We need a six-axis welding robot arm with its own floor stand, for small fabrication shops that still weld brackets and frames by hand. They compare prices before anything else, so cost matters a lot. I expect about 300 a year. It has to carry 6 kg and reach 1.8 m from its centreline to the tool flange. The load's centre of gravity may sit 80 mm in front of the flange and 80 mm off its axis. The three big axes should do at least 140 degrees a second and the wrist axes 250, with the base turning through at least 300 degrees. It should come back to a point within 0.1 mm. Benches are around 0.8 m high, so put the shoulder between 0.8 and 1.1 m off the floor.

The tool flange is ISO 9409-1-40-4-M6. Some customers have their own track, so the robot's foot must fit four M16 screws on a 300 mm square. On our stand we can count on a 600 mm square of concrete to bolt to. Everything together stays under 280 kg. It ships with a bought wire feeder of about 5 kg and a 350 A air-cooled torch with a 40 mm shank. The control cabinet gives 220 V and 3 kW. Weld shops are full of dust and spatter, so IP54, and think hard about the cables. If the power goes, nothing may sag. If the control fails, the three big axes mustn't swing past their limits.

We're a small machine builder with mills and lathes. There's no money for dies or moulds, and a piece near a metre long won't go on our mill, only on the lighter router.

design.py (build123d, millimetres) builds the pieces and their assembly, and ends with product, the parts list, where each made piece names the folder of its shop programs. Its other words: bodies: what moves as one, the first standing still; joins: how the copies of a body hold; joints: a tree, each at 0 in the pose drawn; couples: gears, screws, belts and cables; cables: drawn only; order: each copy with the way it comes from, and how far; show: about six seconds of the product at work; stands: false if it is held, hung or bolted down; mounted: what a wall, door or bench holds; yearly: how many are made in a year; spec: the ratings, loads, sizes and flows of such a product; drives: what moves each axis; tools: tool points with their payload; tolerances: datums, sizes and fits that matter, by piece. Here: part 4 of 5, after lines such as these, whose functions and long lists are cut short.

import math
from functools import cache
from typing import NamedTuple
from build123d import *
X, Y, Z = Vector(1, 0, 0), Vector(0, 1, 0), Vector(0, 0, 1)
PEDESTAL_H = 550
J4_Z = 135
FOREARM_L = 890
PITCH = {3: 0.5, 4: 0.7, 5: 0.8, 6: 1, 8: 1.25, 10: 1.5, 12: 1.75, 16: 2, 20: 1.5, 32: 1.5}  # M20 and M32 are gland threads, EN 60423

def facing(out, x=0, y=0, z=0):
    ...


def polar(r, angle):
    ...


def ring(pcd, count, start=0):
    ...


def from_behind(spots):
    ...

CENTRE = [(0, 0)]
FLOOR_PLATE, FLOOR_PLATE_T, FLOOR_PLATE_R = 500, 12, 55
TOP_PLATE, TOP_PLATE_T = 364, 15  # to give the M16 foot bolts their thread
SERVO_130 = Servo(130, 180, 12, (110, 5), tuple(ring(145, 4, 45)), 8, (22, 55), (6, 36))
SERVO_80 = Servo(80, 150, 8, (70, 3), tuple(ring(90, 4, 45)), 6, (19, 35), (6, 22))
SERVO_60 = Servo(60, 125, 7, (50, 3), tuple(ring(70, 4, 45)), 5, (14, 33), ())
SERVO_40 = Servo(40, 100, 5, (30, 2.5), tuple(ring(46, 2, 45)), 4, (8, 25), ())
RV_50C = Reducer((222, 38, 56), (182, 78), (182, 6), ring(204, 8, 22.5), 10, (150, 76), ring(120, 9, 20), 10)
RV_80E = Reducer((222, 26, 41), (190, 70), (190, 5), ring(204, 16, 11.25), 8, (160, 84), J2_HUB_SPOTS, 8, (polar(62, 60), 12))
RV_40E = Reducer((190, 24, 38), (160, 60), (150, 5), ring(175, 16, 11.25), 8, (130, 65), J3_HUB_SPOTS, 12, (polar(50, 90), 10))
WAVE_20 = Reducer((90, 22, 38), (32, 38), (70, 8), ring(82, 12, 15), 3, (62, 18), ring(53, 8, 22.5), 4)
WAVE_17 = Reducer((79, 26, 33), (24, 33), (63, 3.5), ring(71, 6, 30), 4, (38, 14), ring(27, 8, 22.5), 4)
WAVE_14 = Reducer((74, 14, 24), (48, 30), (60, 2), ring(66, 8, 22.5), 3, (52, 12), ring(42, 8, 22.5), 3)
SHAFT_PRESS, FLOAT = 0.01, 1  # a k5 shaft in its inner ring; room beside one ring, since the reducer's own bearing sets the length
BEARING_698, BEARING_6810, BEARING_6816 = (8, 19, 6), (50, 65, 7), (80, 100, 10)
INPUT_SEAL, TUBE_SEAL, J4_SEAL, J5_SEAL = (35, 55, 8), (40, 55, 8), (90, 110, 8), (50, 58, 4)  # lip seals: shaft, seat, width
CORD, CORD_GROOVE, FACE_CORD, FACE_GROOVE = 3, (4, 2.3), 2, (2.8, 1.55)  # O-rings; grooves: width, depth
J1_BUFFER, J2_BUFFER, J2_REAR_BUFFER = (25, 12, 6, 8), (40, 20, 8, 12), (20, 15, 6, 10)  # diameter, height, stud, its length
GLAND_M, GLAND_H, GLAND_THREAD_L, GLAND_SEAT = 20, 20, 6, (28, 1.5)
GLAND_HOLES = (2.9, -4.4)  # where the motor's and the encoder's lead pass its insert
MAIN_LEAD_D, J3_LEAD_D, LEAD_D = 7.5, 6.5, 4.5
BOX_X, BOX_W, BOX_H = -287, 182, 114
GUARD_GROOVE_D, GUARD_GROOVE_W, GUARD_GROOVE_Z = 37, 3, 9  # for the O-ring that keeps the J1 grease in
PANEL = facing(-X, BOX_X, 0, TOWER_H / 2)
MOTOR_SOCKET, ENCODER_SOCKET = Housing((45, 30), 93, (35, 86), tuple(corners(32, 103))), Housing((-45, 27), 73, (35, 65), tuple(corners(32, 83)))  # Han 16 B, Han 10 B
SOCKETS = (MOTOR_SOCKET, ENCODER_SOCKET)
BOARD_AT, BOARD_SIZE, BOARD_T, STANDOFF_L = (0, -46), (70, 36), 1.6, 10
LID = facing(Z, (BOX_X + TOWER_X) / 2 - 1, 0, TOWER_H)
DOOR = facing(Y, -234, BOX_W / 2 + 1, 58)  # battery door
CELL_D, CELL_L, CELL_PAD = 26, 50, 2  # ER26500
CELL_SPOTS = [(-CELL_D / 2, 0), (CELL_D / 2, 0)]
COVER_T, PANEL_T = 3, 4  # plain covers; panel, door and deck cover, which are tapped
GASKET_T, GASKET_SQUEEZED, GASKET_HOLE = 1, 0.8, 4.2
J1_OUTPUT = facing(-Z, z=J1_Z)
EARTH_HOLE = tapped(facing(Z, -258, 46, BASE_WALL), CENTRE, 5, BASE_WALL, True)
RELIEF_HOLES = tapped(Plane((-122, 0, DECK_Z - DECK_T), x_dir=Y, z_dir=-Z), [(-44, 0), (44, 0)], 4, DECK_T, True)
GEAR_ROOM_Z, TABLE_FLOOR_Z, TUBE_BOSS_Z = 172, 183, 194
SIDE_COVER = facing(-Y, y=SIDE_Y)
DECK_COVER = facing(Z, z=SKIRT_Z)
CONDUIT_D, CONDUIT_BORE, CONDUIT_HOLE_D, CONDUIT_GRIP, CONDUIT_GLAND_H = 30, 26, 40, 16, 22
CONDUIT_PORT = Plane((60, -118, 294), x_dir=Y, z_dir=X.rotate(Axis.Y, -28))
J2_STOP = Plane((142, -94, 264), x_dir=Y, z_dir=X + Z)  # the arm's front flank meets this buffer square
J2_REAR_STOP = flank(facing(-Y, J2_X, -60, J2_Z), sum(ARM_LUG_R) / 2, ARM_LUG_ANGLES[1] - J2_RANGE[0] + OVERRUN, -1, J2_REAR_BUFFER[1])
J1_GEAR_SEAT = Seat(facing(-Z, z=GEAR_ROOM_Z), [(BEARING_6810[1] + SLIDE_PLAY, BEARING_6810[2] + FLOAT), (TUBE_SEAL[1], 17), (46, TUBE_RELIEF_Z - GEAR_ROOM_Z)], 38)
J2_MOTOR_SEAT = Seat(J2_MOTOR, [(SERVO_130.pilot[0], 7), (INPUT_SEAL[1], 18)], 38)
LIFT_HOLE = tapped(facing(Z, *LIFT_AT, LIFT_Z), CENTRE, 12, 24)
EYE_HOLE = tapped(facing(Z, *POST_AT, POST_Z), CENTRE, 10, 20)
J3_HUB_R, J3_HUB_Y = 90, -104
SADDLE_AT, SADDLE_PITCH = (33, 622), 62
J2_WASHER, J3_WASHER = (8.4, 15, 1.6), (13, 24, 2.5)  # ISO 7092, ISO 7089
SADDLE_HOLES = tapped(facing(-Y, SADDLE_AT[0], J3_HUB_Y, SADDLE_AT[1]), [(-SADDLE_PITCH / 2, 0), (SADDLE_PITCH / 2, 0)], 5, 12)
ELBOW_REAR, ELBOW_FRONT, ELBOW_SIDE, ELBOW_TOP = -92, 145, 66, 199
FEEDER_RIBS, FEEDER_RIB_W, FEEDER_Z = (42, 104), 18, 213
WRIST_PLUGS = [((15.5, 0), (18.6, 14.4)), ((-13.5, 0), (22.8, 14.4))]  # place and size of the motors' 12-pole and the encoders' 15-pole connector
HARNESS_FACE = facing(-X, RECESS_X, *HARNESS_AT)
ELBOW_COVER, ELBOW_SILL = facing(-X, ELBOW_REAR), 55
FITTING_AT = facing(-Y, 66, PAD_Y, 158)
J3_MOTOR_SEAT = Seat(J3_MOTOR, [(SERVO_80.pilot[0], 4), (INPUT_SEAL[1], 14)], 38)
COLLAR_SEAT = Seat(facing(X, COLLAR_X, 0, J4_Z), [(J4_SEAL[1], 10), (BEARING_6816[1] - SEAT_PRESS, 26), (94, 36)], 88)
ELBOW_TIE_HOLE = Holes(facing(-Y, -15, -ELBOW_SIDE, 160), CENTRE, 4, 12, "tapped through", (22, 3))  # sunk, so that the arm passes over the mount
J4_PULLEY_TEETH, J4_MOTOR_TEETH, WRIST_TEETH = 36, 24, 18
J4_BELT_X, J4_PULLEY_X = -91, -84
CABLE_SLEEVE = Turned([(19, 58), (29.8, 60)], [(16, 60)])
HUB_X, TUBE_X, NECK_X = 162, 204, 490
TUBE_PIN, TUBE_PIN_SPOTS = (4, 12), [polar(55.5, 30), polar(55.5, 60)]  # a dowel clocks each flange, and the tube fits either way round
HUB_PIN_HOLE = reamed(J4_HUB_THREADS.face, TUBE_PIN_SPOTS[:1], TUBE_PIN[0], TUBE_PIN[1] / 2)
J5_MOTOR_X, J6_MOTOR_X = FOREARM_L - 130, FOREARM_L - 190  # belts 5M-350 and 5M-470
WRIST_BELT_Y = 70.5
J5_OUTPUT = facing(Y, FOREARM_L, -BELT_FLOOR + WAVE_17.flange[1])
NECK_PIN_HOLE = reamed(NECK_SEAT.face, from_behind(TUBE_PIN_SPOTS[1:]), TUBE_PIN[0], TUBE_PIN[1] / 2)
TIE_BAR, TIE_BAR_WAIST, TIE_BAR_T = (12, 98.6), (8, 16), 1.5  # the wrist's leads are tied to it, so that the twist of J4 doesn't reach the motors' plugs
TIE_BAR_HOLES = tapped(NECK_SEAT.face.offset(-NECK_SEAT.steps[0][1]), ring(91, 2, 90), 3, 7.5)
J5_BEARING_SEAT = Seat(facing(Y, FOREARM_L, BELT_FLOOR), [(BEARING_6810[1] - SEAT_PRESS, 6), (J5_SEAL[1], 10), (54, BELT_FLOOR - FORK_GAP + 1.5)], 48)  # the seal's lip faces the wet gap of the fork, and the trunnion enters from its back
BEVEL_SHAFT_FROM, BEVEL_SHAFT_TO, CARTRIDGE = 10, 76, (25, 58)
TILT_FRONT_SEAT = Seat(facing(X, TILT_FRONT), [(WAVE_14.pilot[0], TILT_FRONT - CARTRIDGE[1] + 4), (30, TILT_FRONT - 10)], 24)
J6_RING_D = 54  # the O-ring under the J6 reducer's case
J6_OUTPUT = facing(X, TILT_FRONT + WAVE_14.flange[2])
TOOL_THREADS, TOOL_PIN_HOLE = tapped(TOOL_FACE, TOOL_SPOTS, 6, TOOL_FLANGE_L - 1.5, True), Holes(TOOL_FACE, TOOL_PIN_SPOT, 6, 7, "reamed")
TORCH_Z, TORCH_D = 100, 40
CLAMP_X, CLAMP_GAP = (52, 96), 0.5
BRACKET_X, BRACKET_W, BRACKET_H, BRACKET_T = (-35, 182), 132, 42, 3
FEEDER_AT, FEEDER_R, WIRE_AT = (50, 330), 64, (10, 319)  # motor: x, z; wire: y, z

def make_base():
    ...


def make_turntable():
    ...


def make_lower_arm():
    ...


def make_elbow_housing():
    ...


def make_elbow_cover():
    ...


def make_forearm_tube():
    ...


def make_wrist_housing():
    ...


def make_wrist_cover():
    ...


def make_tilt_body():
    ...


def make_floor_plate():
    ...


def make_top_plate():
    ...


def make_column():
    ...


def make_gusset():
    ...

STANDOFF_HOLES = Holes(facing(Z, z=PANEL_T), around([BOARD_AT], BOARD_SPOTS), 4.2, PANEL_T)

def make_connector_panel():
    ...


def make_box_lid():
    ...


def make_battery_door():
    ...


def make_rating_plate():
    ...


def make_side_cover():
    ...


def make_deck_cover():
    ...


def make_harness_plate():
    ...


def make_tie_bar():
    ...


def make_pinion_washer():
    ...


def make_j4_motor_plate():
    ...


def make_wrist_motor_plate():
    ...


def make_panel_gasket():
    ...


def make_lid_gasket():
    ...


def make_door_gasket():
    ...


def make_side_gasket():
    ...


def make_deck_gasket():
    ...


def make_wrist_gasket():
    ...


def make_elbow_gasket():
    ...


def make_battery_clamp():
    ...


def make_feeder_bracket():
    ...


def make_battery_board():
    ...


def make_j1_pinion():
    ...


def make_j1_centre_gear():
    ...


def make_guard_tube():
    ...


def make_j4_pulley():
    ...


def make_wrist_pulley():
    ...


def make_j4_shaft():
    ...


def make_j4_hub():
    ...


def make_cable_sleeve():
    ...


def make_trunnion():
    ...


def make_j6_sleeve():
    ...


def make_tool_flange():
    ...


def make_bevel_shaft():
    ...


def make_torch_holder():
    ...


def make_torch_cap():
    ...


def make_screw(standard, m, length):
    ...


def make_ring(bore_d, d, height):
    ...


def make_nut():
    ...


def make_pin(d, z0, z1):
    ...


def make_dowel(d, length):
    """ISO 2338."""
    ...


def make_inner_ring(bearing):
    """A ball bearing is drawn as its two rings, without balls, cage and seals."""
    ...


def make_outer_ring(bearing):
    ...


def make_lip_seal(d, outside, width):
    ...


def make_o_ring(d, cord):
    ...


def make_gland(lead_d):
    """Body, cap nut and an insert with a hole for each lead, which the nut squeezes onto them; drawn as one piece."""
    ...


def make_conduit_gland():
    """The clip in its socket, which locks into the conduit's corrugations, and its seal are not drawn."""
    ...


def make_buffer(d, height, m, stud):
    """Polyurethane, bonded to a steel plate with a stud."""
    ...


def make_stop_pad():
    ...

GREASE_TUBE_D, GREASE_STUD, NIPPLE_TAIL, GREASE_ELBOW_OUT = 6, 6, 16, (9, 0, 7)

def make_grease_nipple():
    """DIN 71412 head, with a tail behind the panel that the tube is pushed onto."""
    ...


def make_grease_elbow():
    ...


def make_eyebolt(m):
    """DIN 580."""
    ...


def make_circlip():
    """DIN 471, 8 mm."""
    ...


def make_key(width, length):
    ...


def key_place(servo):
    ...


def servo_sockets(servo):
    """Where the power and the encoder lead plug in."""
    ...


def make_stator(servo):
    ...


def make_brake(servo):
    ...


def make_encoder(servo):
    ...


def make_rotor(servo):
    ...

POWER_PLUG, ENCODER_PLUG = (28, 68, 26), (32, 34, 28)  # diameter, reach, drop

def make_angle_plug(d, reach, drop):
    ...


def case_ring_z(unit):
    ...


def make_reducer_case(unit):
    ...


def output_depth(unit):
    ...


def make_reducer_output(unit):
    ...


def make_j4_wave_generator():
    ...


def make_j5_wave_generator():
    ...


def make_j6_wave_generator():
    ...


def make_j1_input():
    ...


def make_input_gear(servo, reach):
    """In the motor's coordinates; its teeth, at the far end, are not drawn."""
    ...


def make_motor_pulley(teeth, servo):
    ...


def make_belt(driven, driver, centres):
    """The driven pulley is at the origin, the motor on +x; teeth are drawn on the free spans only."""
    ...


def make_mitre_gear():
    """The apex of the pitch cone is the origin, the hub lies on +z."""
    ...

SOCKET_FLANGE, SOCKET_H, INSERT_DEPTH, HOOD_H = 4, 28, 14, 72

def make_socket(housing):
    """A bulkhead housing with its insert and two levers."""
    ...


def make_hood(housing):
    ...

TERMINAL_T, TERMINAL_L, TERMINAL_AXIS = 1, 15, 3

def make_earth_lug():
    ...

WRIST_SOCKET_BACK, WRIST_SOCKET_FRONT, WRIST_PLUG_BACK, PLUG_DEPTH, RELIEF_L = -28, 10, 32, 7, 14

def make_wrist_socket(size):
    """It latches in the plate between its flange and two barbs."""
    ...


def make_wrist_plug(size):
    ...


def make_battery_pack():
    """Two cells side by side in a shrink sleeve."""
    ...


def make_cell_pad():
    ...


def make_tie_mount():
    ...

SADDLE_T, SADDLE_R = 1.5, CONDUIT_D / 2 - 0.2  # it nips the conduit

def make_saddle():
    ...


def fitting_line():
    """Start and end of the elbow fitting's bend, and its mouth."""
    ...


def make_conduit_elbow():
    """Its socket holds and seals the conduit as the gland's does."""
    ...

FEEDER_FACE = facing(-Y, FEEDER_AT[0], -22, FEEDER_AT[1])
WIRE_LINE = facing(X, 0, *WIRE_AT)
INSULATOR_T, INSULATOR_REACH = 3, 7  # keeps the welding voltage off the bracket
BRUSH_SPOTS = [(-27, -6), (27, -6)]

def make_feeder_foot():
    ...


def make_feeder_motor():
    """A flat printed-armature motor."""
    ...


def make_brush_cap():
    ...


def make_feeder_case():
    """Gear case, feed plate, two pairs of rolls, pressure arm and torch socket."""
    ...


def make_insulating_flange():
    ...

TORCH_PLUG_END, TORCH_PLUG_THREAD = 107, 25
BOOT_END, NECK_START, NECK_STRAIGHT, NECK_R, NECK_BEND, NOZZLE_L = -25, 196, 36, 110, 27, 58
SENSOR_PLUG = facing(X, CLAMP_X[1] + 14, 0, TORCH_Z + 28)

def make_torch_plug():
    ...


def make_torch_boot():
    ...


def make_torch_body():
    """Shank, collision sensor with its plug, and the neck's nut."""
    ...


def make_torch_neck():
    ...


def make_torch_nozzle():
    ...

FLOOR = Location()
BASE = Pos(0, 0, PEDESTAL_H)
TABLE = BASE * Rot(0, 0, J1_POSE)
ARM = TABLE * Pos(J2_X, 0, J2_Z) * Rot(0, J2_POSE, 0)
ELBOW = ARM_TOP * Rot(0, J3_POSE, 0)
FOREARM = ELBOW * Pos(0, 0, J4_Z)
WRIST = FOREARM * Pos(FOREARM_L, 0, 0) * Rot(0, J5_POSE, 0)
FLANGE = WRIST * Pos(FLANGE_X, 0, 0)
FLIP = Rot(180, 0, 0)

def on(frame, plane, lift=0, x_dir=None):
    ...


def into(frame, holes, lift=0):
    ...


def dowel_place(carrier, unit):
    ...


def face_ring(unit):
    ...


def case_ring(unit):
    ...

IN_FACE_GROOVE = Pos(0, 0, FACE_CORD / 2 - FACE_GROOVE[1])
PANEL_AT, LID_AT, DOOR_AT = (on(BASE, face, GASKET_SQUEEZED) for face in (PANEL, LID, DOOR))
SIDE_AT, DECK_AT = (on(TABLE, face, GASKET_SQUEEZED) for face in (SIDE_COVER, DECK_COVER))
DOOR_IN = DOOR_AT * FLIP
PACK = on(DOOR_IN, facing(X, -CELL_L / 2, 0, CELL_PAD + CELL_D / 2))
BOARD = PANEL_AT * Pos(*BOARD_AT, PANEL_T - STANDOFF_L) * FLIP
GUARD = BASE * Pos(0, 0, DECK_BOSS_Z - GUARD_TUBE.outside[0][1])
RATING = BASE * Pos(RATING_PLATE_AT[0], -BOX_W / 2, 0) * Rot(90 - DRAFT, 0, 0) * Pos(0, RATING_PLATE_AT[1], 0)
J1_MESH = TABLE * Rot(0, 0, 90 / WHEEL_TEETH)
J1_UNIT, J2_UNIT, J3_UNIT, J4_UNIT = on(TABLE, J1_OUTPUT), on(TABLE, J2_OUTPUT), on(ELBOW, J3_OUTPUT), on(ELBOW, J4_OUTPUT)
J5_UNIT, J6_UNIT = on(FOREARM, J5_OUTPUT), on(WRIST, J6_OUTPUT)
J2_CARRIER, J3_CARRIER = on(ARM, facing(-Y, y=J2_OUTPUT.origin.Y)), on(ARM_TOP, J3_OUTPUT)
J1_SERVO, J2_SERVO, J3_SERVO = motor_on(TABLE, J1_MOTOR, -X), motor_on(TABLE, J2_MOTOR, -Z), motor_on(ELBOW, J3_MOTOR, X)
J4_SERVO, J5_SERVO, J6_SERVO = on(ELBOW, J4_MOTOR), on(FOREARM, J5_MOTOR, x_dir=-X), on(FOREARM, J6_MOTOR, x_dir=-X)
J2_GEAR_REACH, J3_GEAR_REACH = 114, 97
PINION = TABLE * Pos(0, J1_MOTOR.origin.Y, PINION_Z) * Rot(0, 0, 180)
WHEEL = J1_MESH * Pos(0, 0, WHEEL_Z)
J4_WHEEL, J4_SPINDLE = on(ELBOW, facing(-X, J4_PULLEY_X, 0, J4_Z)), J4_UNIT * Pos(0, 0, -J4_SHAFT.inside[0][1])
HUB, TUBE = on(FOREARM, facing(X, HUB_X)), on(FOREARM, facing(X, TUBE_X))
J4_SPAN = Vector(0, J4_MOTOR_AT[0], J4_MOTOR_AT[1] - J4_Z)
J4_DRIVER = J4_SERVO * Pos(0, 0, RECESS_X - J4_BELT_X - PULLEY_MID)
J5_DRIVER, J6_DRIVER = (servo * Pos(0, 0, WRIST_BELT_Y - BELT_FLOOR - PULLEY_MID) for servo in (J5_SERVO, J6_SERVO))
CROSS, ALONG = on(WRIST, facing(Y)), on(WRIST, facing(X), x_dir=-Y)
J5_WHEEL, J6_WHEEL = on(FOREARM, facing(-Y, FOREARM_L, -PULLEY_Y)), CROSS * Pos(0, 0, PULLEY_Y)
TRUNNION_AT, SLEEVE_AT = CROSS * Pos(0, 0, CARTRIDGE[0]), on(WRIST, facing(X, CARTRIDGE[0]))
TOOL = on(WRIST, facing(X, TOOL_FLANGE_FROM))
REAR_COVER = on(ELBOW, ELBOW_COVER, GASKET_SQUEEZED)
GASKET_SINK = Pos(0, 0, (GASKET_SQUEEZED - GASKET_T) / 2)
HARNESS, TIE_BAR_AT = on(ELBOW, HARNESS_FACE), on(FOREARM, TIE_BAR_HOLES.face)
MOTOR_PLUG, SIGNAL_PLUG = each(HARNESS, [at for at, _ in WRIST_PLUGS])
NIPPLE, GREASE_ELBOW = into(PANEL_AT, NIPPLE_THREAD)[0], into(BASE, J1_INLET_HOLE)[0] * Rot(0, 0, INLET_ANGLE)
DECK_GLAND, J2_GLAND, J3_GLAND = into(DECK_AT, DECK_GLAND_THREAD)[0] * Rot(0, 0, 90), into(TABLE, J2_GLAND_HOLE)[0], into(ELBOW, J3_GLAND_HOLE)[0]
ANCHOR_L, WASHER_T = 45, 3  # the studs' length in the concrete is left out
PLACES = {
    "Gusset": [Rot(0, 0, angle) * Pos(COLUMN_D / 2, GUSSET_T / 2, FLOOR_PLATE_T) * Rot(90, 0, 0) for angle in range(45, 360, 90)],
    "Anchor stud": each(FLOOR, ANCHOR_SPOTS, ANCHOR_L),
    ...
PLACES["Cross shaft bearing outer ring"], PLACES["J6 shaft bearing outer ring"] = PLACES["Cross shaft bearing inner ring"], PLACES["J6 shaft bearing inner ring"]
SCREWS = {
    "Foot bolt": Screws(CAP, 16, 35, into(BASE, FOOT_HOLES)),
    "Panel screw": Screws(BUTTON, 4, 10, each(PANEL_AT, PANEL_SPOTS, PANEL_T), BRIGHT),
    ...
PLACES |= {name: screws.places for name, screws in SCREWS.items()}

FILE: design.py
def screw(name):
    return make_screw(*SCREWS[name][:3])


# ---------------------------------------------------------------- cable ways
FRAME_OF = {"frame": BASE, "turntable": TABLE, "lower arm": ARM, "elbow": ELBOW, "forearm": FOREARM, "flange": FLANGE}


def point(frame, *at):
    return (frame * Pos(*at)).position


def way(frame, direction):
    return point(frame, direction) - frame.position


def leg(body, *points):
    """Points in the body's own coordinates; a fourth item fixes the direction there."""
    frame = FRAME_OF[body]
    return [(body, point(frame, *p[:3]), way(frame, p[3]).normalized() if p[3:] else None) for p in points]


def along(plane, *depths, sense=1):
    return [(*plane.offset(z).origin, sense * plane.z_dir) for z in depths]


def aimed(route):
    """Where no direction is fixed, the cable runs as the circle through its neighbours does."""
    out = []
    for k, (body, p, fixed) in enumerate(route):
        before, after = p - route[max(k - 1, 0)][1], route[min(k + 1, len(route) - 1)][1] - p
        blend = before * after.length ** 2 + after * before.length ** 2 if 0 < k < len(route) - 1 else before + after
        out.append((body, p, fixed or blend.normalized()))
    return out


def strand(route, u, v, across=Y):
    """One cable of a bundle, u and v off the bundle's middle."""
    out = []
    for body, p, heading in aimed(route):
        across = (across - heading * across.dot(heading)).normalized()
        out.append((body, p + across * u + heading.cross(across) * v, heading))
    return out


def rounded(vector, digits=2):
    return [round(c, digits) for c in vector]


def cable(d, finish, *routes):
    return {"d": d, "finish": finish, "through": [[body, rounded(p), rounded(heading, 4)] for body, p, heading in aimed(sum(routes, []))]}


INSERT_X = BOX_X - GASKET_SQUEEZED - PANEL_T + INSERT_DEPTH


STRAP_X, STRAP_Z = RELIEF_HOLES.face.origin.X, RELIEF_HOLES.face.origin.Z - 4.5


def from_socket(socket, row, y, u, v):
    """From a connector's insert through the base's window, under the deck and up the guard tube."""
    (side, drop), low = SOCKETS[socket].at, 8 - u / 3
    pins = PANEL.origin.Z - drop + 9 * row - 22
    return (leg("frame", (INSERT_X, side, pins, X), (-228, (side + y) / 2, (pins + 16) / 2), (-175, y, 16, X), (STRAP_X, 0.72 * y, STRAP_Z, X), (-78, (y + 3 * v) / 4, 15), (u - 28, v, low, X), (u, v, low + 28, Z), (u, v, 110, Z))
            + leg("turntable", (u, v, 190, Z)))


def through_gland(body, gland, hole):
    """A lead's straight way out through its hole in a gland's insert."""
    return [(body, point(gland, GLAND_HOLES[hole], 0, z), way(gland, Z)) for z in (-GLAND_THREAD_L - 2, GLAND_H)]


FITTING_START, FITTING_END, FITTING_MOUTH = (point(FITTING_AT.location, p) for p in fitting_line())
FITTING_IN = (FITTING_END - FITTING_MOUTH).normalized()
CONDUIT_WAY = (leg("turntable", *along(CONDUIT_PORT, CONDUIT_GLAND_H - CONDUIT_GRIP, CONDUIT_GLAND_H), (113, -126, 319))
               + leg("lower arm", (42, -138, -72), (52, -139, 31), (34, -130, 142), (34, -118, 240), (36, -116, 400), (36, -118, 520), (SADDLE_AT[0], J3_HUB_Y - SADDLE_R, SADDLE_AT[1], Z), (28, -138, 715))
               + leg("elbow", (*FITTING_MOUTH, FITTING_IN), (*FITTING_END, FITTING_IN)))
UPPER_WAY = (leg("turntable", (-8, -30, 220), (-26, -66, 228), (-22, -104, 243), *along(CONDUIT_PORT, -54)) + CONDUIT_WAY
             + leg("elbow", (*FITTING_START, Y), *along(FITTING_AT, -10, sense=-1)))
DRIVE_ROOM_WAY = leg("elbow", (56, -18, 170), (44, 24, 174), (22, 62, 172))
SERVICE_LOOP = leg("elbow", (54, -30, 152), (10, -36, 160), (-24, -20, 174), (-26, 12, 174), (2, 34, 158), (42, 36, 140))  # long enough to plug the J4 motor in outside its window
TIED_Y = TIE_BAR_WAIST[0] / 2 + 6.5
SLACK_TURN = [(NECK_X + 44 + 24 * k, *polar(22, 45 + 90 * k)) for k in range(4)]  # lets the wrist's motors be plugged in outside their window
WRIST_WAY = (leg("elbow", (-118, 44, 160), (-121, 21, 146), (-101, 0, J4_Z, X), (-42, 0, J4_Z, X))
             + leg("forearm", (HUB_X + 30, 0, 0, X), (NECK_X, TIED_Y, 0, X), (NECK_X + 14, TIED_Y, 0, X), *SLACK_TURN))
DRESS_WAY = (leg("frame", (-300, -215, -544), (-232, -215, -508), (-151, -225, -459), (-85, -225, -414), (-25, -225, -328), (25, -225, -226), (67, -225, -117), (95, -225, -37), (137, -225, 70), (175, -222, 176))
             + leg("lower arm", (74, -200, -112), (66, -186, 0), (61, -178, 97), (67, -175, 175), (78, -175, 258), (81, -175, 371), (75, -175, 453), (44, -175, 512), (0, -175, 546), (-66, -168, 552))
             + leg("elbow", (-210, -122, -102), (-250, -100, -60), (-249, -80, -5), (-226, -55, 62), (-201, -30, 125), (-165, -10, 175)))
WELD_LEAD_WAY = (leg("frame", (-300, -190, -539), (-232, -192, -505), (-151, -203, -456), (-85, -203, -410), (-25, -203, -324), (25, -203, -222), (67, -203, -113), (98, -203, -33), (143, -203, 72), (186, -200, 176))
                 + leg("lower arm", (96, -182, -112), (88, -172, 0), (83, -172, 97), (88, -178, 175), (96, -174, 258), (98, -173, 371), (94, -177, 460), (58, -176, 527), (5, -170, 566), (-64, -160, 572))
                 + leg("elbow", (-196, -112, -84), (-226, -92, -50), (-224, -74, 0), (-204, -60, 62), (-180, -52, 130), (-144, -44, 203), (-76, -42, 250), (-34, -39, 252), (0, -36, 245, X)))
GREY, BLACK, POWER, SIGNAL = "#b9b4b0 plastic", "black rubber", "#e07a1a plastic", "#2f7d46 plastic"


def tie(k):
    """A cable tie round the two grey lines."""
    body, middle, heading = aimed(DRESS_WAY)[k]
    out = (Y - heading * heading.dot(Y)).normalized()
    side = heading.cross(out)
    turns = [polar(1, angle) for angle in range(0, 361, 90)]
    return cable(2, "white plastic", [(body, middle + out * 8.5 * c + side * 12 * s, side * c - out * s) for c, s in turns])


def battery_lead(cell, end, finish):
    """From a cell's tag to its plug on the board."""
    x, y, z = point(PACK, *CELL_SPOTS[cell], end * CELL_L) - BASE.position
    plug = point(BOARD, CELL_PLUGS[cell][0] + 2.5 * end, CELL_PLUGS[cell][1], BOARD_T + 7) - BASE.position
    out = 1 if x > DOOR.origin.X else -1
    return cable(1.4, finish, leg("frame", (x, y, z, out * X), (x + 6 * out, y - 8, z, -Y), (x + 4 * out, y - 22, z + 4), (-256, plug.Y + 10, 98), (plug.X + 12, plug.Y, plug.Z - 12, Z), (*plug, -X)))


def backup_lead(pin, finish):
    plug = point(BOARD, BACKUP_PLUG[0] + BACKUP_PITCH * pin, BACKUP_PLUG[1], BOARD_T + 7) - BASE.position
    y = ENCODER_SOCKET.at[0] + 10 + 2.5 * pin
    return cable(1.4, finish, leg("frame", (*plug, X), (plug.X + 11, plug.Y - 2, plug.Z - 12), (plug.X + 12, y + 4, 102), (INSERT_X, y, 88, -X)))


def harness_tie():
    """Straps the harness to the deck's underside, so that the twist of J1 doesn't reach the contacts."""
    y = RELIEF_HOLES.spots[1][0]
    return cable(2, "white plastic", leg("frame", (STRAP_X, 8.5 - y, STRAP_Z), (STRAP_X, 22 - y, STRAP_Z - 5, Y), (STRAP_X, y - 22, STRAP_Z - 5, Y), (STRAP_X, y - 8.5, STRAP_Z)))


def loop_tie(body, plane, size, finish="white plastic"):
    """A cable tie round an oval of this half size."""
    turns = [polar(1, angle) for angle in range(0, 361, 90)]
    return cable(2, finish, leg(body, *[(*plane.from_local_coords((size[0] * c, size[1] * s)), plane.y_dir * c - plane.x_dir * s) for c, s in turns]))


def grease_tube():
    """From the nipple in the connector panel to the underside of the J1 reducer."""
    ends = [("frame", point(NIPPLE, 0, 0, -NIPPLE_TAIL), X), ("frame", point(GREASE_ELBOW, *GREASE_ELBOW_OUT), way(GREASE_ELBOW, -X))]
    return cable(GREASE_TUBE_D, "white plastic", ends[:1], leg("frame", (-175, 0, 22, X), (STRAP_X, 0, STRAP_Z, X), (-78, 20, 25)), ends[1:])


def earth_lead():
    """From the motor connector's earth contact to the base's own screw."""
    x, y, z = EARTH_HOLE.face.from_local_coords((TERMINAL_L, 0, TERMINAL_AXIS))
    return cable(3.6, "#b5c21c plastic", leg("frame", (INSERT_X, y, z + 30, X), (x, y, z + 30, X), (x + 15, y, z + 15, -Z), (x, y, z, -X)))


CELL_PLUGS, BACKUP_PLUG = [(20, -8), (20, 5)], (-22, -8)
BACKUP_PITCH = 2  # JST PH, which the cells' JST XH plugs don't fit

TUBE_RING, BUNDLE_RING, QUAD = from_behind(ring(24, 9, 10)), ring(12.4, 7), ring(7, 4)
HARNESS_PINS = [at[0] + side * 2.5 for side in (1, -1) for at, _ in WRIST_PLUGS]


def motor_cables():
    def upper(k):
        return strand(UPPER_WAY, *BUNDLE_RING[k], across=X)

    def pins(k, *depths):
        return leg("elbow", *along(HARNESS_FACE.shift_origin(HARNESS_FACE.from_local_coords((HARNESS_PINS[k], 0))), *depths))

    def to_socket(k):
        return upper(3 + k) + strand(DRIVE_ROOM_WAY, *QUAD[k], across=X) + pins(k, WRIST_SOCKET_BACK - 8, WRIST_SOCKET_BACK)

    def wrist(k):
        return pins(k, WRIST_PLUG_BACK) + strand(WRIST_WAY, *QUAD[k])

    return [
        cable(MAIN_LEAD_D, POWER, from_socket(0, 5, 8, -4, -2), leg("turntable", (-30, 2, 218, -X), (-75, 0, 208), (-108, 12, 190), (-134, 28, 208)), through_gland("turntable", DECK_GLAND, 0), leg("turntable", (-135, 72, 290), (-133, 91, 286.4, Y))),
        cable(LEAD_D, SIGNAL, from_socket(1, 5, -8, *TUBE_RING[4]), leg("turntable", (-32, -6, 211, -X), (-75, -8, 202), (-110, 4, 186), (-136, 20, 206)), through_gland("turntable", DECK_GLAND, 1), leg("turntable", (-108, 62, 300), (-88.6, 83, 328.6, Z))),
        cable(MAIN_LEAD_D, POWER, from_socket(0, 4, 17, 4, -2), leg("turntable", (14, -2, 222), (50, -12, 246), (100, -22, 262)), through_gland("turntable", J2_GLAND, 0), leg("turntable", (173, 98.4, 302, Y))),
        cable(LEAD_D, SIGNAL, from_socket(1, 4, -14, *TUBE_RING[0]), leg("turntable", (22, 2, 216), (54, -4, 240), (100, -12, 256)), through_gland("turntable", J2_GLAND, 1), leg("turntable", (133, 100, 314), (139, 166.6, 346.4, Y))),
        cable(J3_LEAD_D, POWER, from_socket(0, 3, 25, 0, 5), strand(UPPER_WAY, 0, 0, X), leg("elbow", (82, -36, 146), (100, -32, 116), (110, -4, 100)), through_gland("elbow", J3_GLAND, 0), leg("elbow", (112, 120, 70), (88, 124, 10), (49, 124, 0, -X))),
        cable(LEAD_D, SIGNAL, from_socket(1, 3, -20, *TUBE_RING[1]), upper(0), leg("elbow", (80, -42, 140), (93, -36, 112), (103, -4, 94)), through_gland("elbow", J3_GLAND, 1), leg("elbow", (104, 138, 66), (82, 151, 8), (45.6, 151, 0, -X))),
        cable(LEAD_D, POWER, from_socket(0, 2, 32, *TUBE_RING[8]), upper(1), strand(SERVICE_LOOP, 0, 2.5, X), leg("elbow", (67, 60, 126), (67, 73, 125, Y))),
        cable(LEAD_D, SIGNAL, from_socket(1, 2, -26, *TUBE_RING[2]), upper(2), strand(SERVICE_LOOP, 0, -2.5, X), leg("elbow", (67, 54, 106), (67, 73, 101, Y))),
        cable(LEAD_D, POWER, from_socket(0, 1, 38, *TUBE_RING[7]), to_socket(0)),
        cable(LEAD_D, POWER, wrist(0), leg("forearm", (640, 12, 8), (676, 15, 29), (715, 15, 32, X), (735, 15, 7, -Z))),
        cable(LEAD_D, SIGNAL, from_socket(1, 1, -32, *TUBE_RING[3]), to_socket(1)),
        cable(LEAD_D, SIGNAL, wrist(1), leg("forearm", (640, 20, 8), (676, 28, 28), (717, 33, 31, X), (736, 33, 6, -Z))),
        cable(LEAD_D, POWER, from_socket(0, 0, 44, *TUBE_RING[6]), to_socket(2)),
        cable(LEAD_D, POWER, wrist(2), leg("forearm", (638, 0, -6), (671, -15, 0, X))),
        cable(LEAD_D, SIGNAL, from_socket(1, 0, -38, *TUBE_RING[5]), to_socket(3)),
        cable(LEAD_D, SIGNAL, wrist(3), leg("forearm", (636, -8, -10), (671.2, -33, 0, X))),
        loop_tie("forearm", Plane((TIE_BAR_HOLES.face.origin.X - TIE_BAR_T / 2, TIED_Y / 2 + 1, 0), x_dir=Y, z_dir=X + Z), (TIED_Y + 1.5, 9.6)),
    ]


def welding_cables():
    """The conduit and the torch cable's sleeve are corrugated, and drawn smooth."""
    plug_end = BRACKET_X[1] + INSULATOR_T + TORCH_PLUG_END
    return [
        cable(CONDUIT_D, "black plastic", CONDUIT_WAY),
        cable(10, GREY, strand(DRESS_WAY, 0, 5.5), leg("elbow", (-122, 24, 216), (-60, 36, 240), (0, 38, 242, X))),
        cable(10, GREY, strand(DRESS_WAY, 0, -5.5), leg("elbow", (-116, 10, 210), (-60, 18, 236), (0, 20, 242, X))),
        cable(20, BLACK, WELD_LEAD_WAY),
        cable(10, "#d8201a rubber", leg("elbow", (0, -14, 242, -X), (-38, -16, 236), (-66, -48, 234), (-38, -78, 250), (14, -78, 268), (80, -74, 272), (120, -48, 280), (136, -8, 306))),
        *[tie(k) for k in (6, 9, 10, 12, 13, 16, 18, 20, 23)],
        cable(26, BLACK, leg("elbow", (plug_end, *WIRE_AT, X), (440, 6, 318), (563, 2, 348), (661, 0, 393), (770, 0, 443), (900, 0, 467), (1010, 0, 436), (1078, 0, 345), (1076, 0, 250), (1032, 0, 168)), leg("flange", (BOOT_END, 0, TORCH_Z, X))),
        loop_tie("elbow", Plane((661, 0, 393), x_dir=Y, z_dir=(0.9, 0, 0.43)), (14, 14)),
        cable(2, "white plastic", leg("elbow", (-15, -ELBOW_SIDE - 1, 165.5, Z), (-24, -ELBOW_SIDE - 2, 196), (-46, -69, 240))),
        cable(4, BLACK, leg("flange", *along(SENSOR_PLUG, 0, sense=-1), (CLAMP_X[0], 0, TORCH_Z + 29, -X), (26, 0, TORCH_Z + 24), (0, 0, TORCH_Z + 18))),
    ]


if __name__ == "__main__":
    gusset, wrist_gasket, wrist_cover = make_gusset(), make_wrist_gasket(), make_wrist_cover()
    bevel_shaft, wrist_pulley, wrist_motor_plate = make_bevel_shaft(), make_wrist_pulley(), make_wrist_motor_plate()
    assembly = Compound(children=[
        FLOOR * make_floor_plate(),  # Floor plate-1
        Pos(0, 0, FLOOR_PLATE_T) * make_column(),  # Column-1
        *[place * gusset for place in PLACES["Gusset"]],  # Gusset
        Pos(0, 0, PEDESTAL_H - TOP_PLATE_T) * make_top_plate(),  # Top plate-1
        *[place * make_pin(16, -ANCHOR_L, 0) for place in PLACES["Anchor stud"]],  # Anchor stud
        *[place * make_ring(17, 30, WASHER_T) for place in PLACES["Anchor washer"]],  # Anchor washer
        *[place * make_nut() for place in PLACES["Anchor nut"]],  # Anchor nut
        BASE * make_base(),  # Base-1
        *[place * screw("Foot bolt") for place in PLACES["Foot bolt"]],  # Foot bolt
        on(BASE, PANEL) * GASKET_SINK * make_panel_gasket(),  # Panel gasket-1
        PANEL_AT * make_connector_panel(),  # Connector panel-1
        PANEL_AT * Pos(*MOTOR_SOCKET.at, PANEL_T) * make_socket(MOTOR_SOCKET),  # Motor socket-1
        PANEL_AT * Pos(*MOTOR_SOCKET.at, PANEL_T + SOCKET_H) * make_hood(MOTOR_SOCKET),  # Motor hood-1
        PANEL_AT * Pos(*ENCODER_SOCKET.at, PANEL_T) * make_socket(ENCODER_SOCKET),  # Encoder socket-1
        PANEL_AT * Pos(*ENCODER_SOCKET.at, PANEL_T + SOCKET_H) * make_hood(ENCODER_SOCKET),  # Encoder hood-1
        NIPPLE * make_grease_nipple(),  # J1 grease nipple-1
        GREASE_ELBOW * make_grease_elbow(),  # J1 grease elbow-1
        *[place * make_ring(3, STANDOFF_HOLES.d, STANDOFF_L) for place in PLACES["Board standoff"]],  # Board standoff
        BOARD * make_battery_board(),  # Battery board-1
        *[place * screw("Panel screw") for place in PLACES["Panel screw"]],  # Panel screw
        *[place * screw("Socket screw") for place in PLACES["Socket screw"]],  # Socket screw
        *[place * screw("Board screw") for place in PLACES["Board screw"]],  # Board screw
        on(BASE, LID) * GASKET_SINK * make_lid_gasket(),  # Lid gasket-1
        LID_AT * make_box_lid(),  # Box lid-1
        *[place * screw("Lid screw") for place in PLACES["Lid screw"]],  # Lid screw
        on(BASE, DOOR) * GASKET_SINK * make_door_gasket(),  # Door gasket-1
        DOOR_AT * make_battery_door(),  # Battery door-1
        DOOR_IN * make_cell_pad(),  # Cell pad-1
        PACK * make_battery_pack(),  # Encoder battery-1
        DOOR_IN * make_battery_clamp(),  # Battery clamp-1
        *[place * screw("Battery clamp screw") for place in PLACES["Battery clamp screw"]],  # Battery clamp screw
        *[place * screw("Door screw") for place in PLACES["Door screw"]],  # Door screw
        on(BASE, EARTH_HOLE.face) * make_earth_lug(),  # Earth lug-1
        *[place * make_tie_mount() for place in PLACES["Base tie mount"]],  # Base tie mount
        *[place * screw("Earth screw") for place in PLACES["Earth screw"]],  # Earth screw
        *[place * screw("Base tie screw") for place in PLACES["Base tie screw"]],  # Base tie screw
        RATING * make_rating_plate(),  # Rating plate-1
        GUARD * make_guard_tube(),  # Guard tube-1
        GUARD * Pos(0, 0, GUARD_GROOVE_Z + GUARD_GROOVE_W / 2) * make_o_ring(GUARD_GROOVE_D, FACE_CORD),  # Guard tube O-ring-1
        *[place * screw("Guard tube screw") for place in PLACES["Guard tube screw"]],  # Guard tube screw
        *[place * make_buffer(*J1_BUFFER) for place in PLACES["J1 stop buffer"]],  # J1 stop buffer
        *[place * screw("Fixture plug") for place in PLACES["Fixture plug"]],  # Fixture plug
        on(BASE, J1_OUTPUT) * make_reducer_output(RV_50C),  # J1 reducer output-1
        J1_UNIT * make_reducer_case(RV_50C),  # J1 reducer case-1
        on(J1_MESH, J1_OUTPUT) * make_j1_input(),  # J1 reducer input-1
        J1_UNIT * Pos(0, 0, case_ring_z(RV_50C)) * make_o_ring(case_ring(RV_50C), CORD),  # J1 case O-ring-1
        on(BASE, J1_OUTPUT) * IN_FACE_GROOVE * make_o_ring(face_ring(RV_50C), FACE_CORD),  # J1 output O-ring-1
        *[place * screw("J1 output screw") for place in PLACES["J1 output screw"]],  # J1 output screw
        *[place * screw("J1 case screw") for place in PLACES["J1 case screw"]],  # J1 case screw
        WHEEL * make_j1_centre_gear(),  # J1 centre gear-1
        *[place * screw("J1 centre gear screw") for place in PLACES["J1 centre gear screw"]],  # J1 centre gear screw
        TABLE * Pos(0, 0, GEAR_ROOM_Z) * make_inner_ring(BEARING_6810),  # J1 gear bearing inner ring-1
        TABLE * Pos(0, 0, GEAR_ROOM_Z) * make_outer_ring(BEARING_6810),  # J1 gear bearing outer ring-1
        on(TABLE, J1_GEAR_SEAT.face, -J1_GEAR_SEAT.steps[1][1]) * make_lip_seal(*TUBE_SEAL),  # Guard tube seal-1
        TABLE * make_turntable(),  # Turntable-1
        J1_SERVO * make_stator(SERVO_130),  # J1 motor stator-1
        J1_SERVO * make_brake(SERVO_130),  # J1 motor brake-1
        J1_SERVO * make_encoder(SERVO_130),  # J1 motor encoder-1
        J1_SERVO * make_rotor(SERVO_130),  # J1 motor rotor-1
        on(J1_SERVO, servo_sockets(SERVO_130)[0]) * Rot(0, 0, 90) * make_angle_plug(*POWER_PLUG),  # J1 motor power plug-1
        on(J1_SERVO, servo_sockets(SERVO_130)[1]) * make_angle_plug(*ENCODER_PLUG),  # J1 motor signal plug-1
        J1_SERVO * key_place(SERVO_130) * make_key(*SERVO_130.key),  # J1 key-1
        *[place * screw("J1 motor screw") for place in PLACES["J1 motor screw"]],  # J1 motor screw
        J1_SERVO * Pos(0, 0, SERVO_130.pilot[1] + 1) * make_o_ring(SERVO_130.pilot[0] - 5, 2.5),  # J1 motor O-ring-1
        PINION * make_j1_pinion(),  # J1 pinion-1
        PINION * Pos(0, 0, -COVER_T) * make_pinion_washer(),  # Pinion washer-1
        *[place * screw("J1 pinion screw with thread lock") for place in PLACES["J1 pinion screw with thread lock"]],  # J1 pinion screw with thread lock
        *[place * screw("J1 grease plug") for place in PLACES["J1 grease plug"]],  # J1 grease plug
        on(TABLE, SIDE_COVER) * GASKET_SINK * make_side_gasket(),  # Side gasket-1
        SIDE_AT * make_side_cover(),  # Side cover-1
        on(TABLE, DECK_COVER) * GASKET_SINK * make_deck_gasket(),  # Deck gasket-1
        DECK_AT * make_deck_cover(),  # Deck cover-1
        *[place * screw("Side cover screw") for place in PLACES["Side cover screw"]],  # Side cover screw
        *[place * screw("Deck cover screw") for place in PLACES["Deck cover screw"]],  # Deck cover screw
        DECK_GLAND * make_gland(MAIN_LEAD_D),  # Deck gland-1
        on(TABLE, CONDUIT_PORT) * make_conduit_gland(),  # Conduit gland-1
        J2_GLAND * make_gland(MAIN_LEAD_D),  # J2 lead gland-1
        on(TABLE, EYE_HOLE.face) * make_eyebolt(EYE_HOLE.d),  # Eyebolt-1
        on(TABLE, LIFT_HOLE.face) * make_eyebolt(LIFT_HOLE.d),  # Lifting eyebolt-1
        J2_UNIT * make_reducer_case(RV_80E),  # J2 reducer case-1
        J2_CARRIER * make_reducer_output(RV_80E),  # J2 reducer output-1
        J2_SERVO * make_input_gear(SERVO_130, J2_GEAR_REACH),  # J2 reducer input gear-1
        J2_UNIT * Pos(0, 0, case_ring_z(RV_80E)) * make_o_ring(case_ring(RV_80E), CORD),  # J2 case O-ring-1
        J2_CARRIER * IN_FACE_GROOVE * make_o_ring(face_ring(RV_80E), FACE_CORD),  # J2 hub O-ring-1
        J2_SERVO * Pos(0, 0, J2_MOTOR_SEAT.steps[1][1] - INPUT_SEAL[2]) * make_lip_seal(*INPUT_SEAL),  # J2 input seal-1
        J2_SERVO * make_stator(SERVO_130),  # J2 motor stator-1
        J2_SERVO * make_brake(SERVO_130),  # J2 motor brake-1
        J2_SERVO * make_encoder(SERVO_130),  # J2 motor encoder-1
        J2_SERVO * make_rotor(SERVO_130),  # J2 motor rotor-1
        on(J2_SERVO, servo_sockets(SERVO_130)[0]) * make_angle_plug(*POWER_PLUG),  # J2 motor power plug-1
        on(J2_SERVO, servo_sockets(SERVO_130)[1]) * make_angle_plug(*ENCODER_PLUG),  # J2 motor signal plug-1
        J2_SERVO * key_place(SERVO_130) * make_key(*SERVO_130.key),  # J2 key-1
        *[place * screw("J2 motor screw") for place in PLACES["J2 motor screw"]],  # J2 motor screw
        *[place * screw("J2 case screw") for place in PLACES["J2 case screw"]],  # J2 case screw
        *[place * screw("J2 input screw") for place in PLACES["J2 input screw"]],  # J2 input screw
        *[place * screw("J2 grease plug") for place in PLACES["J2 grease plug"]],  # J2 grease plug
        on(TABLE, J2_STOP) * make_buffer(*J2_BUFFER),  # J2 stop buffer-1
        on(TABLE, J2_REAR_STOP) * make_buffer(*J2_REAR_BUFFER),  # J2 rear stop buffer-1
        dowel_place(J2_CARRIER, RV_80E) * make_dowel(RV_80E.dowel[1], 2 * RV_80E.dowel[1]),  # J2 hub dowel-1
        dowel_place(J3_CARRIER, RV_40E) * make_dowel(RV_40E.dowel[1], 2 * RV_40E.dowel[1]),  # J3 hub dowel-1
        *[place * make_ring(*J2_WASHER) for place in PLACES["J2 hub washer"]],  # J2 hub washer
        *[place * make_ring(*J3_WASHER) for place in PLACES["J3 hub washer"]],  # J3 hub washer
        ARM * make_lower_arm(),  # Lower arm-1
        *[place * screw("J2 hub screw") for place in PLACES["J2 hub screw"]],  # J2 hub screw
        *[place * screw("J3 hub screw") for place in PLACES["J3 hub screw"]],  # J3 hub screw
        *[place * screw("Hub grease plug") for place in PLACES["Hub grease plug"]],  # Hub grease plug
        *[place * make_tie_mount() for place in PLACES["Arm tie mount"]],  # Arm tie mount
        on(ARM, SADDLE_HOLES.face) * make_saddle(),  # Conduit saddle-1
        *[place * screw("Arm tie screw") for place in PLACES["Arm tie screw"]],  # Arm tie screw
        *[place * screw("Saddle screw") for place in PLACES["Saddle screw"]],  # Saddle screw
        J3_UNIT * make_reducer_case(RV_40E),  # J3 reducer case-1
        J3_CARRIER * make_reducer_output(RV_40E),  # J3 reducer output-1
        J3_SERVO * make_input_gear(SERVO_80, J3_GEAR_REACH),  # J3 reducer input gear-1
        J3_UNIT * Pos(0, 0, case_ring_z(RV_40E)) * make_o_ring(case_ring(RV_40E), CORD),  # J3 case O-ring-1
        J3_CARRIER * IN_FACE_GROOVE * make_o_ring(face_ring(RV_40E), FACE_CORD),  # J3 hub O-ring-1
        J3_SERVO * Pos(0, 0, J3_MOTOR_SEAT.steps[1][1] - INPUT_SEAL[2]) * make_lip_seal(*INPUT_SEAL),  # J3 input seal-1
        J3_SERVO * make_stator(SERVO_80),  # J3 motor stator-1
        J3_SERVO * make_brake(SERVO_80),  # J3 motor brake-1
        J3_SERVO * make_encoder(SERVO_80),  # J3 motor encoder-1
        J3_SERVO * make_rotor(SERVO_80),  # J3 motor rotor-1
        J3_SERVO * key_place(SERVO_80) * make_key(*SERVO_80.key),  # J3 key-1
        *[place * screw("J3 motor screw") for place in PLACES["J3 motor screw"]],  # J3 motor screw
        *[place * screw("J3 case screw") for place in PLACES["J3 case screw"]],  # J3 case screw
        *[place * screw("J3 input screw") for place in PLACES["J3 input screw"]],  # J3 input screw
        *[place * screw("J3 grease plug") for place in PLACES["J3 grease plug"]],  # J3 grease plug
        *[place * make_stop_pad() for place in PLACES["J3 stop pad"]],  # J3 stop pad
        *[place * screw("J3 pad screw") for place in PLACES["J3 pad screw"]],  # J3 pad screw
        ELBOW * make_elbow_housing(),  # Elbow housing-1
        on(ELBOW, ELBOW_COVER) * GASKET_SINK * make_elbow_gasket(),  # Elbow gasket-1
        REAR_COVER * make_elbow_cover(),  # Elbow cover-1
        *[place * screw("Elbow cover screw") for place in PLACES["Elbow cover screw"]],  # Elbow cover screw
        on(ELBOW, FITTING_AT) * make_conduit_elbow(),  # Conduit elbow-1
        J3_GLAND * make_gland(J3_LEAD_D),  # J3 lead gland-1
        into(ELBOW, ELBOW_TIE_HOLE)[0] * make_tie_mount(),  # Elbow tie mount-1
        *[place * screw("Fitting screw") for place in PLACES["Fitting screw"]],  # Fitting screw
        *[place * screw("Elbow tie screw") for place in PLACES["Elbow tie screw"]],  # Elbow tie screw
        J4_UNIT * make_reducer_case(WAVE_20),  # J4 reducer case-1
        J4_UNIT * make_reducer_output(WAVE_20),  # J4 reducer output-1
        J4_UNIT * make_j4_wave_generator(),  # J4 wave generator-1
        J4_WHEEL * make_j4_pulley(),  # J4 pulley-1
        *[place * screw("J4 case screw") for place in PLACES["J4 case screw"]],  # J4 case screw
        *[place * screw("J4 pulley screw") for place in PLACES["J4 pulley screw"]],  # J4 pulley screw
        J4_SERVO * make_stator(SERVO_60),  # J4 motor stator-1
        J4_SERVO * make_brake(SERVO_60),  # J4 motor brake-1
        J4_SERVO * make_encoder(SERVO_60),  # J4 motor encoder-1
        J4_SERVO * make_rotor(SERVO_60),  # J4 motor rotor-1
        *[place * screw("J4 motor screw") for place in PLACES["J4 motor screw"]],  # J4 motor screw
        J4_SERVO * make_j4_motor_plate(),  # J4 motor plate-1
        J4_DRIVER * make_motor_pulley(J4_MOTOR_TEETH, SERVO_60),  # J4 motor pulley-1
        *[place * screw("J4 plate screw with thread lock") for place in PLACES["J4 plate screw with thread lock"]],  # J4 plate screw with thread lock
        *[place * screw("J4 motor set screw") for place in PLACES["J4 motor set screw"]],  # J4 motor set screw
        on(ELBOW, facing(-X, J4_BELT_X, 0, J4_Z), x_dir=J4_SPAN) * make_belt(J4_PULLEY_TEETH, J4_MOTOR_TEETH, J4_SPAN.length),  # J4 belt-1
        HARNESS * make_harness_plate(),  # Harness plate-1
        MOTOR_PLUG * make_wrist_socket(WRIST_PLUGS[0][1]),  # Wrist power socket-1
        MOTOR_PLUG * make_wrist_plug(WRIST_PLUGS[0][1]),  # Wrist power plug-1
        SIGNAL_PLUG * make_wrist_socket(WRIST_PLUGS[1][1]),  # Wrist signal socket-1
        SIGNAL_PLUG * make_wrist_plug(WRIST_PLUGS[1][1]),  # Wrist signal plug-1
        *[place * screw("Harness screw") for place in PLACES["Harness screw"]],  # Harness screw
        J4_SPINDLE * make_j4_shaft(),  # J4 shaft-1
        J4_UNIT * Pos(0, 0, -CABLE_SLEEVE.outside[0][1]) * make_cable_sleeve(),  # Cable sleeve-1
        *[place * screw("J4 shaft screw") for place in PLACES["J4 shaft screw"]],  # J4 shaft screw
        on(ELBOW, COLLAR_SEAT.face, -COLLAR_SEAT.steps[1][1]) * make_inner_ring(BEARING_6816),  # J4 bearing inner ring-1
        on(ELBOW, COLLAR_SEAT.face, -COLLAR_SEAT.steps[1][1]) * make_outer_ring(BEARING_6816),  # J4 bearing outer ring-1
        on(ELBOW, COLLAR_SEAT.face, J4_SEAL[2] - COLLAR_SEAT.steps[0][1]) * FLIP * make_lip_seal(*J4_SEAL),  # J4 seal-1
        HUB * make_j4_hub(),  # J4 hub-1
        TUBE * make_forearm_tube(),  # Forearm tube-1
        into(HUB, HUB_PIN_HOLE, -HUB_PIN_HOLE.depth)[0] * make_dowel(*TUBE_PIN),  # Tube dowel-1
        into(FOREARM, NECK_PIN_HOLE, -NECK_PIN_HOLE.depth)[0] * make_dowel(*TUBE_PIN),  # Tube dowel-2
        TIE_BAR_AT * make_tie_bar(),  # Tie bar-1
        *[place * screw("Tie bar screw") for place in PLACES["Tie bar screw"]],  # Tie bar screw
        *[place * screw("J4 hub screw") for place in PLACES["J4 hub screw"]],  # J4 hub screw
        *[place * screw("Rear tube screw") for place in PLACES["Rear tube screw"]],  # Rear tube screw
        *[place * screw("Front tube screw") for place in PLACES["Front tube screw"]],  # Front tube screw
        FOREARM * make_wrist_housing(),  # Wrist housing-1
        *[place * wrist_gasket for place in PLACES["Wrist gasket"]],  # Wrist gasket
        *[place * wrist_cover for place in PLACES["Wrist cover"]],  # Wrist cover
        *[place * screw("Near wrist cover screw") for place in PLACES["Near wrist cover screw"]],  # Near wrist cover screw
        *[place * screw("Far wrist cover screw") for place in PLACES["Far wrist cover screw"]],  # Far wrist cover screw
        J5_SERVO * make_stator(SERVO_40),  # J5 motor stator-1
        J5_SERVO * make_brake(SERVO_40),  # J5 motor brake-1
        J5_SERVO * make_encoder(SERVO_40),  # J5 motor encoder-1
        J5_SERVO * make_rotor(SERVO_40),  # J5 motor rotor-1
        *[place * screw("J5 motor screw") for place in PLACES["J5 motor screw"]],  # J5 motor screw
        J5_SERVO * wrist_motor_plate,  # Wrist motor plate-1
        J5_DRIVER * make_motor_pulley(WRIST_TEETH, SERVO_40),  # Wrist motor pulley-1
        J5_WHEEL * wrist_pulley,  # Wrist pulley-1

        on(FOREARM, facing(-Y, FOREARM_L, -WRIST_BELT_Y), x_dir=-X) * make_belt(WRIST_TEETH, WRIST_TEETH, FOREARM_L - J5_MOTOR_X),  # J5 belt-1
        *[place * screw("J5 plate screw with thread lock") for place in PLACES["J5 plate screw with thread lock"]],  # J5 plate screw with thread lock
        *[place * screw("J5 motor set screw") for place in PLACES["J5 motor set screw"]],  # J5 motor set screw
        *[place * screw("J5 pulley set screw") for place in PLACES["J5 pulley set screw"]],  # J5 pulley set screw
        J6_SERVO * make_stator(SERVO_40),  # J6 motor stator-1
        J6_SERVO * make_brake(SERVO_40),  # J6 motor brake-1
        J6_SERVO * make_encoder(SERVO_40),  # J6 motor encoder-1
        J6_SERVO * make_rotor(SERVO_40),  # J6 motor rotor-1
        *[place * screw("J6 motor screw") for place in PLACES["J6 motor screw"]],  # J6 motor screw
        J6_SERVO * wrist_motor_plate,  # Wrist motor plate-2
        J6_DRIVER * make_motor_pulley(WRIST_TEETH, SERVO_40),  # Wrist motor pulley-2
        J6_WHEEL * wrist_pulley,  # Wrist pulley-2
        on(FOREARM, facing(Y, FOREARM_L, WRIST_BELT_Y), x_dir=-X) * make_belt(WRIST_TEETH, WRIST_TEETH, FOREARM_L - J6_MOTOR_X),  # J6 belt-1
        *[place * screw("J6 plate screw with thread lock") for place in PLACES["J6 plate screw with thread lock"]],  # J6 plate screw with thread lock
        *[place * screw("J6 motor set screw") for place in PLACES["J6 motor set screw"]],  # J6 motor set screw
        *[place * screw("J6 pulley set screw") for place in PLACES["J6 pulley set screw"]],  # J6 pulley set screw
        J5_UNIT * make_reducer_case(WAVE_17),  # J5 reducer case-1
        CROSS * Pos(0, 0, J5_OUTPUT.origin.Y) * make_reducer_output(WAVE_17),  # J5 reducer output-1
        J5_UNIT * make_j5_wave_generator(),  # J5 wave generator-1
        *[place * screw("J5 case screw") for place in PLACES["J5 case screw"]],  # J5 case screw
        *[place * screw("J5 output screw") for place in PLACES["J5 output screw"]],  # J5 output screw
        on(FOREARM, J5_BEARING_SEAT.face, FLOAT - J5_BEARING_SEAT.steps[0][1]) * make_inner_ring(BEARING_6810),  # J5 bearing inner ring-1
        on(FOREARM, J5_BEARING_SEAT.face, FLOAT - J5_BEARING_SEAT.steps[0][1]) * make_outer_ring(BEARING_6810),  # J5 bearing outer ring-1
        on(FOREARM, J5_BEARING_SEAT.face, J5_SEAL[2] - J5_BEARING_SEAT.steps[1][1]) * FLIP * make_lip_seal(*J5_SEAL),  # J5 seal-1
        WRIST * make_tilt_body(),  # Tilt body-1
        TRUNNION_AT * make_trunnion(),  # Trunnion-1
        SLEEVE_AT * make_j6_sleeve(),  # J6 sleeve-1
        *[place * screw("Trunnion screw") for place in PLACES["Trunnion screw"]],  # Trunnion screw
        *[place * screw("J6 sleeve screw") for place in PLACES["J6 sleeve screw"]],  # J6 sleeve screw
        *[place * screw("Wrist grease plug") for place in PLACES["Wrist grease plug"]],  # Wrist grease plug
        CROSS * Pos(0, 0, BEVEL_SHAFT_FROM) * bevel_shaft,  # Bevel shaft-1
        CROSS * make_mitre_gear(),  # Mitre gear-1
        CROSS * Pos(0, 0, CARTRIDGE[1]) * make_circlip(),  # Circlip-1
        *[place * make_inner_ring(BEARING_698) for place in PLACES["Cross shaft bearing inner ring"]],  # Cross shaft bearing inner ring
        *[place * make_outer_ring(BEARING_698) for place in PLACES["Cross shaft bearing outer ring"]],  # Cross shaft bearing outer ring
        *[place * screw("Cross gear set screw") for place in PLACES["Cross gear set screw"]],  # Cross gear set screw
        ALONG * Pos(0, 0, BEVEL_SHAFT_FROM) * bevel_shaft,  # Bevel shaft-2
        ALONG * make_mitre_gear(),  # Mitre gear-2
        ALONG * Pos(0, 0, CARTRIDGE[1]) * make_circlip(),  # Circlip-2
        *[place * make_inner_ring(BEARING_698) for place in PLACES["J6 shaft bearing inner ring"]],  # J6 shaft bearing inner ring
        *[place * make_outer_ring(BEARING_698) for place in PLACES["J6 shaft bearing outer ring"]],  # J6 shaft bearing outer ring
        *[place * screw("J6 gear set screw") for place in PLACES["J6 gear set screw"]],  # J6 gear set screw
        on(WRIST, TILT_FRONT_SEAT.face) * IN_FACE_GROOVE * make_o_ring(J6_RING_D, FACE_CORD),  # J6 case O-ring-1
        J6_UNIT * make_reducer_case(WAVE_14),  # J6 reducer case-1
        J6_UNIT * make_reducer_output(WAVE_14),  # J6 reducer output-1
        ALONG * Pos(0, 0, J6_OUTPUT.origin.X) * make_j6_wave_generator(),  # J6 wave generator-1
        TOOL * make_tool_flange(),  # Tool flange-1
        *[place * screw("J6 case screw") for place in PLACES["J6 case screw"]],  # J6 case screw
        *[place * screw("Tool flange screw") for place in PLACES["Tool flange screw"]],  # Tool flange screw
        into(TOOL, TOOL_PIN_HOLE, -6)[0] * make_dowel(TOOL_PIN_HOLE.d, 12),  # Holder dowel-1
        FLANGE * make_torch_holder(),  # Torch holder-1
        FLANGE * make_torch_cap(),  # Torch cap-1
        *[place * screw("Holder screw") for place in PLACES["Holder screw"]],  # Holder screw
        *[place * screw("Cap screw") for place in PLACES["Cap screw"]],  # Cap screw
        FLANGE * make_torch_boot(),  # Torch boot-1
        FLANGE * make_torch_body(),  # Torch body-1
        FLANGE * make_torch_neck(),  # Torch neck-1
        FLANGE * make_torch_nozzle(),  # Torch nozzle-1
        ELBOW * Pos(0, 0, FEEDER_Z) * make_feeder_bracket(),  # Feeder bracket-1
        *[place * screw("Bracket screw") for place in PLACES["Bracket screw"]],  # Bracket screw
        *[place * screw("Near feeder screw") for place in PLACES["Near feeder screw"]],  # Near feeder screw
        *[place * screw("Far feeder screw") for place in PLACES["Far feeder screw"]],  # Far feeder screw
        ELBOW * make_feeder_foot(),  # Feeder foot-1
        ELBOW * make_feeder_case(),  # Feeder case-1
        ELBOW * make_feeder_motor(),  # Feeder motor-1
        on(ELBOW, FEEDER_FACE) * Pos(*BRUSH_SPOTS[0], 38) * make_brush_cap(),  # Rear brush cap-1
        on(ELBOW, FEEDER_FACE) * Pos(*BRUSH_SPOTS[1], 38) * make_brush_cap(),  # Front brush cap-1
        on(ELBOW, WIRE_LINE, BRACKET_X[1]) * make_insulating_flange(),  # Insulating flange-1
        on(ELBOW, WIRE_LINE, BRACKET_X[1] + INSULATOR_T) * make_torch_plug(),  # Torch plug-1
    ])


# ---------------------------------------------------------------- parts list
def made(folder, material, finish):
    return {"folder": folder, "material": material, "finish": finish}


def bought(name, finish, material, grams=None, threads=()):
    return {"bought": name, "finish": finish, "material": material} | ({"grams": grams} if grams else {}) | ({"threads": list(threads)} if threads else {})


def threads(m, spots, z0, z1, plane=Plane.XY, male=False, pitch=None):
    return [{"male": male, "d": m, "pitch": pitch or PITCH[m], "from": rounded(point(plane.location, *s, z0), 3), "to": rounded(point(plane.location, *s, z1), 3)} for s in spots]


def servo_parts(joint, servo, name, grams):
    end = servo.shaft[1]
    shares = {"stator": 0.55, "brake": 0.17, "encoder": 0.06, "rotor": 0.22}
    parts = {f"{joint} motor {part}": bought(name, "steel" if part == "rotor" else "#202124 paint", "steel", round(share * grams)) for part, share in shares.items()}
    if servo.key:
        parts[f"{joint} motor rotor"]["threads"] = threads(6, CENTRE, end, end - 18)
        parts[f"{joint} key"] = bought(f"parallel key DIN 6885 A {servo.key[0]}x{servo.key[0]}x{servo.key[1]}", "steel", "steel")
    if servo is SERVO_130:
        parts |= {f"{joint} motor power plug": bought(name, "black plastic", "zinc", 90), f"{joint} motor signal plug": bought(name, "nickel", "zinc", 70)}
    return parts


def reducer_parts(joint, unit, name, third, grams, input_threads=(), finish="steel"):
    return {f"{joint} reducer case": bought(name, finish, "steel", grams[0]),
            f"{joint} reducer output": bought(name, "steel", "steel", grams[1], threads(unit.output_m, unit.output_spots, 0, -output_depth(unit))),
            f"{joint} {third}": bought(name, "steel", "steel", grams[2], input_threads)}


def bearing_parts(name, number):
    return {f"{name} {side} ring": {"bought": number, "finish": "steel", "material": "bearing steel 100Cr6"} for side in ("inner", "outer")}


def buffer(size, finish="black rubber"):
    d, height, m, stud = size
    return bought(f"stop buffer, polyurethane 90 Shore A, {d} x {height}, with stud M{m}", finish, "TPU", threads=threads(m, CENTRE, 0, -stud, male=True))


def gland(lead_d):
    return bought(GLAND.format(lead_d, LEAD_D), "black plastic", "PA6", threads=threads(GLAND_M, CENTRE, 0, -GLAND_THREAD_L, male=True))
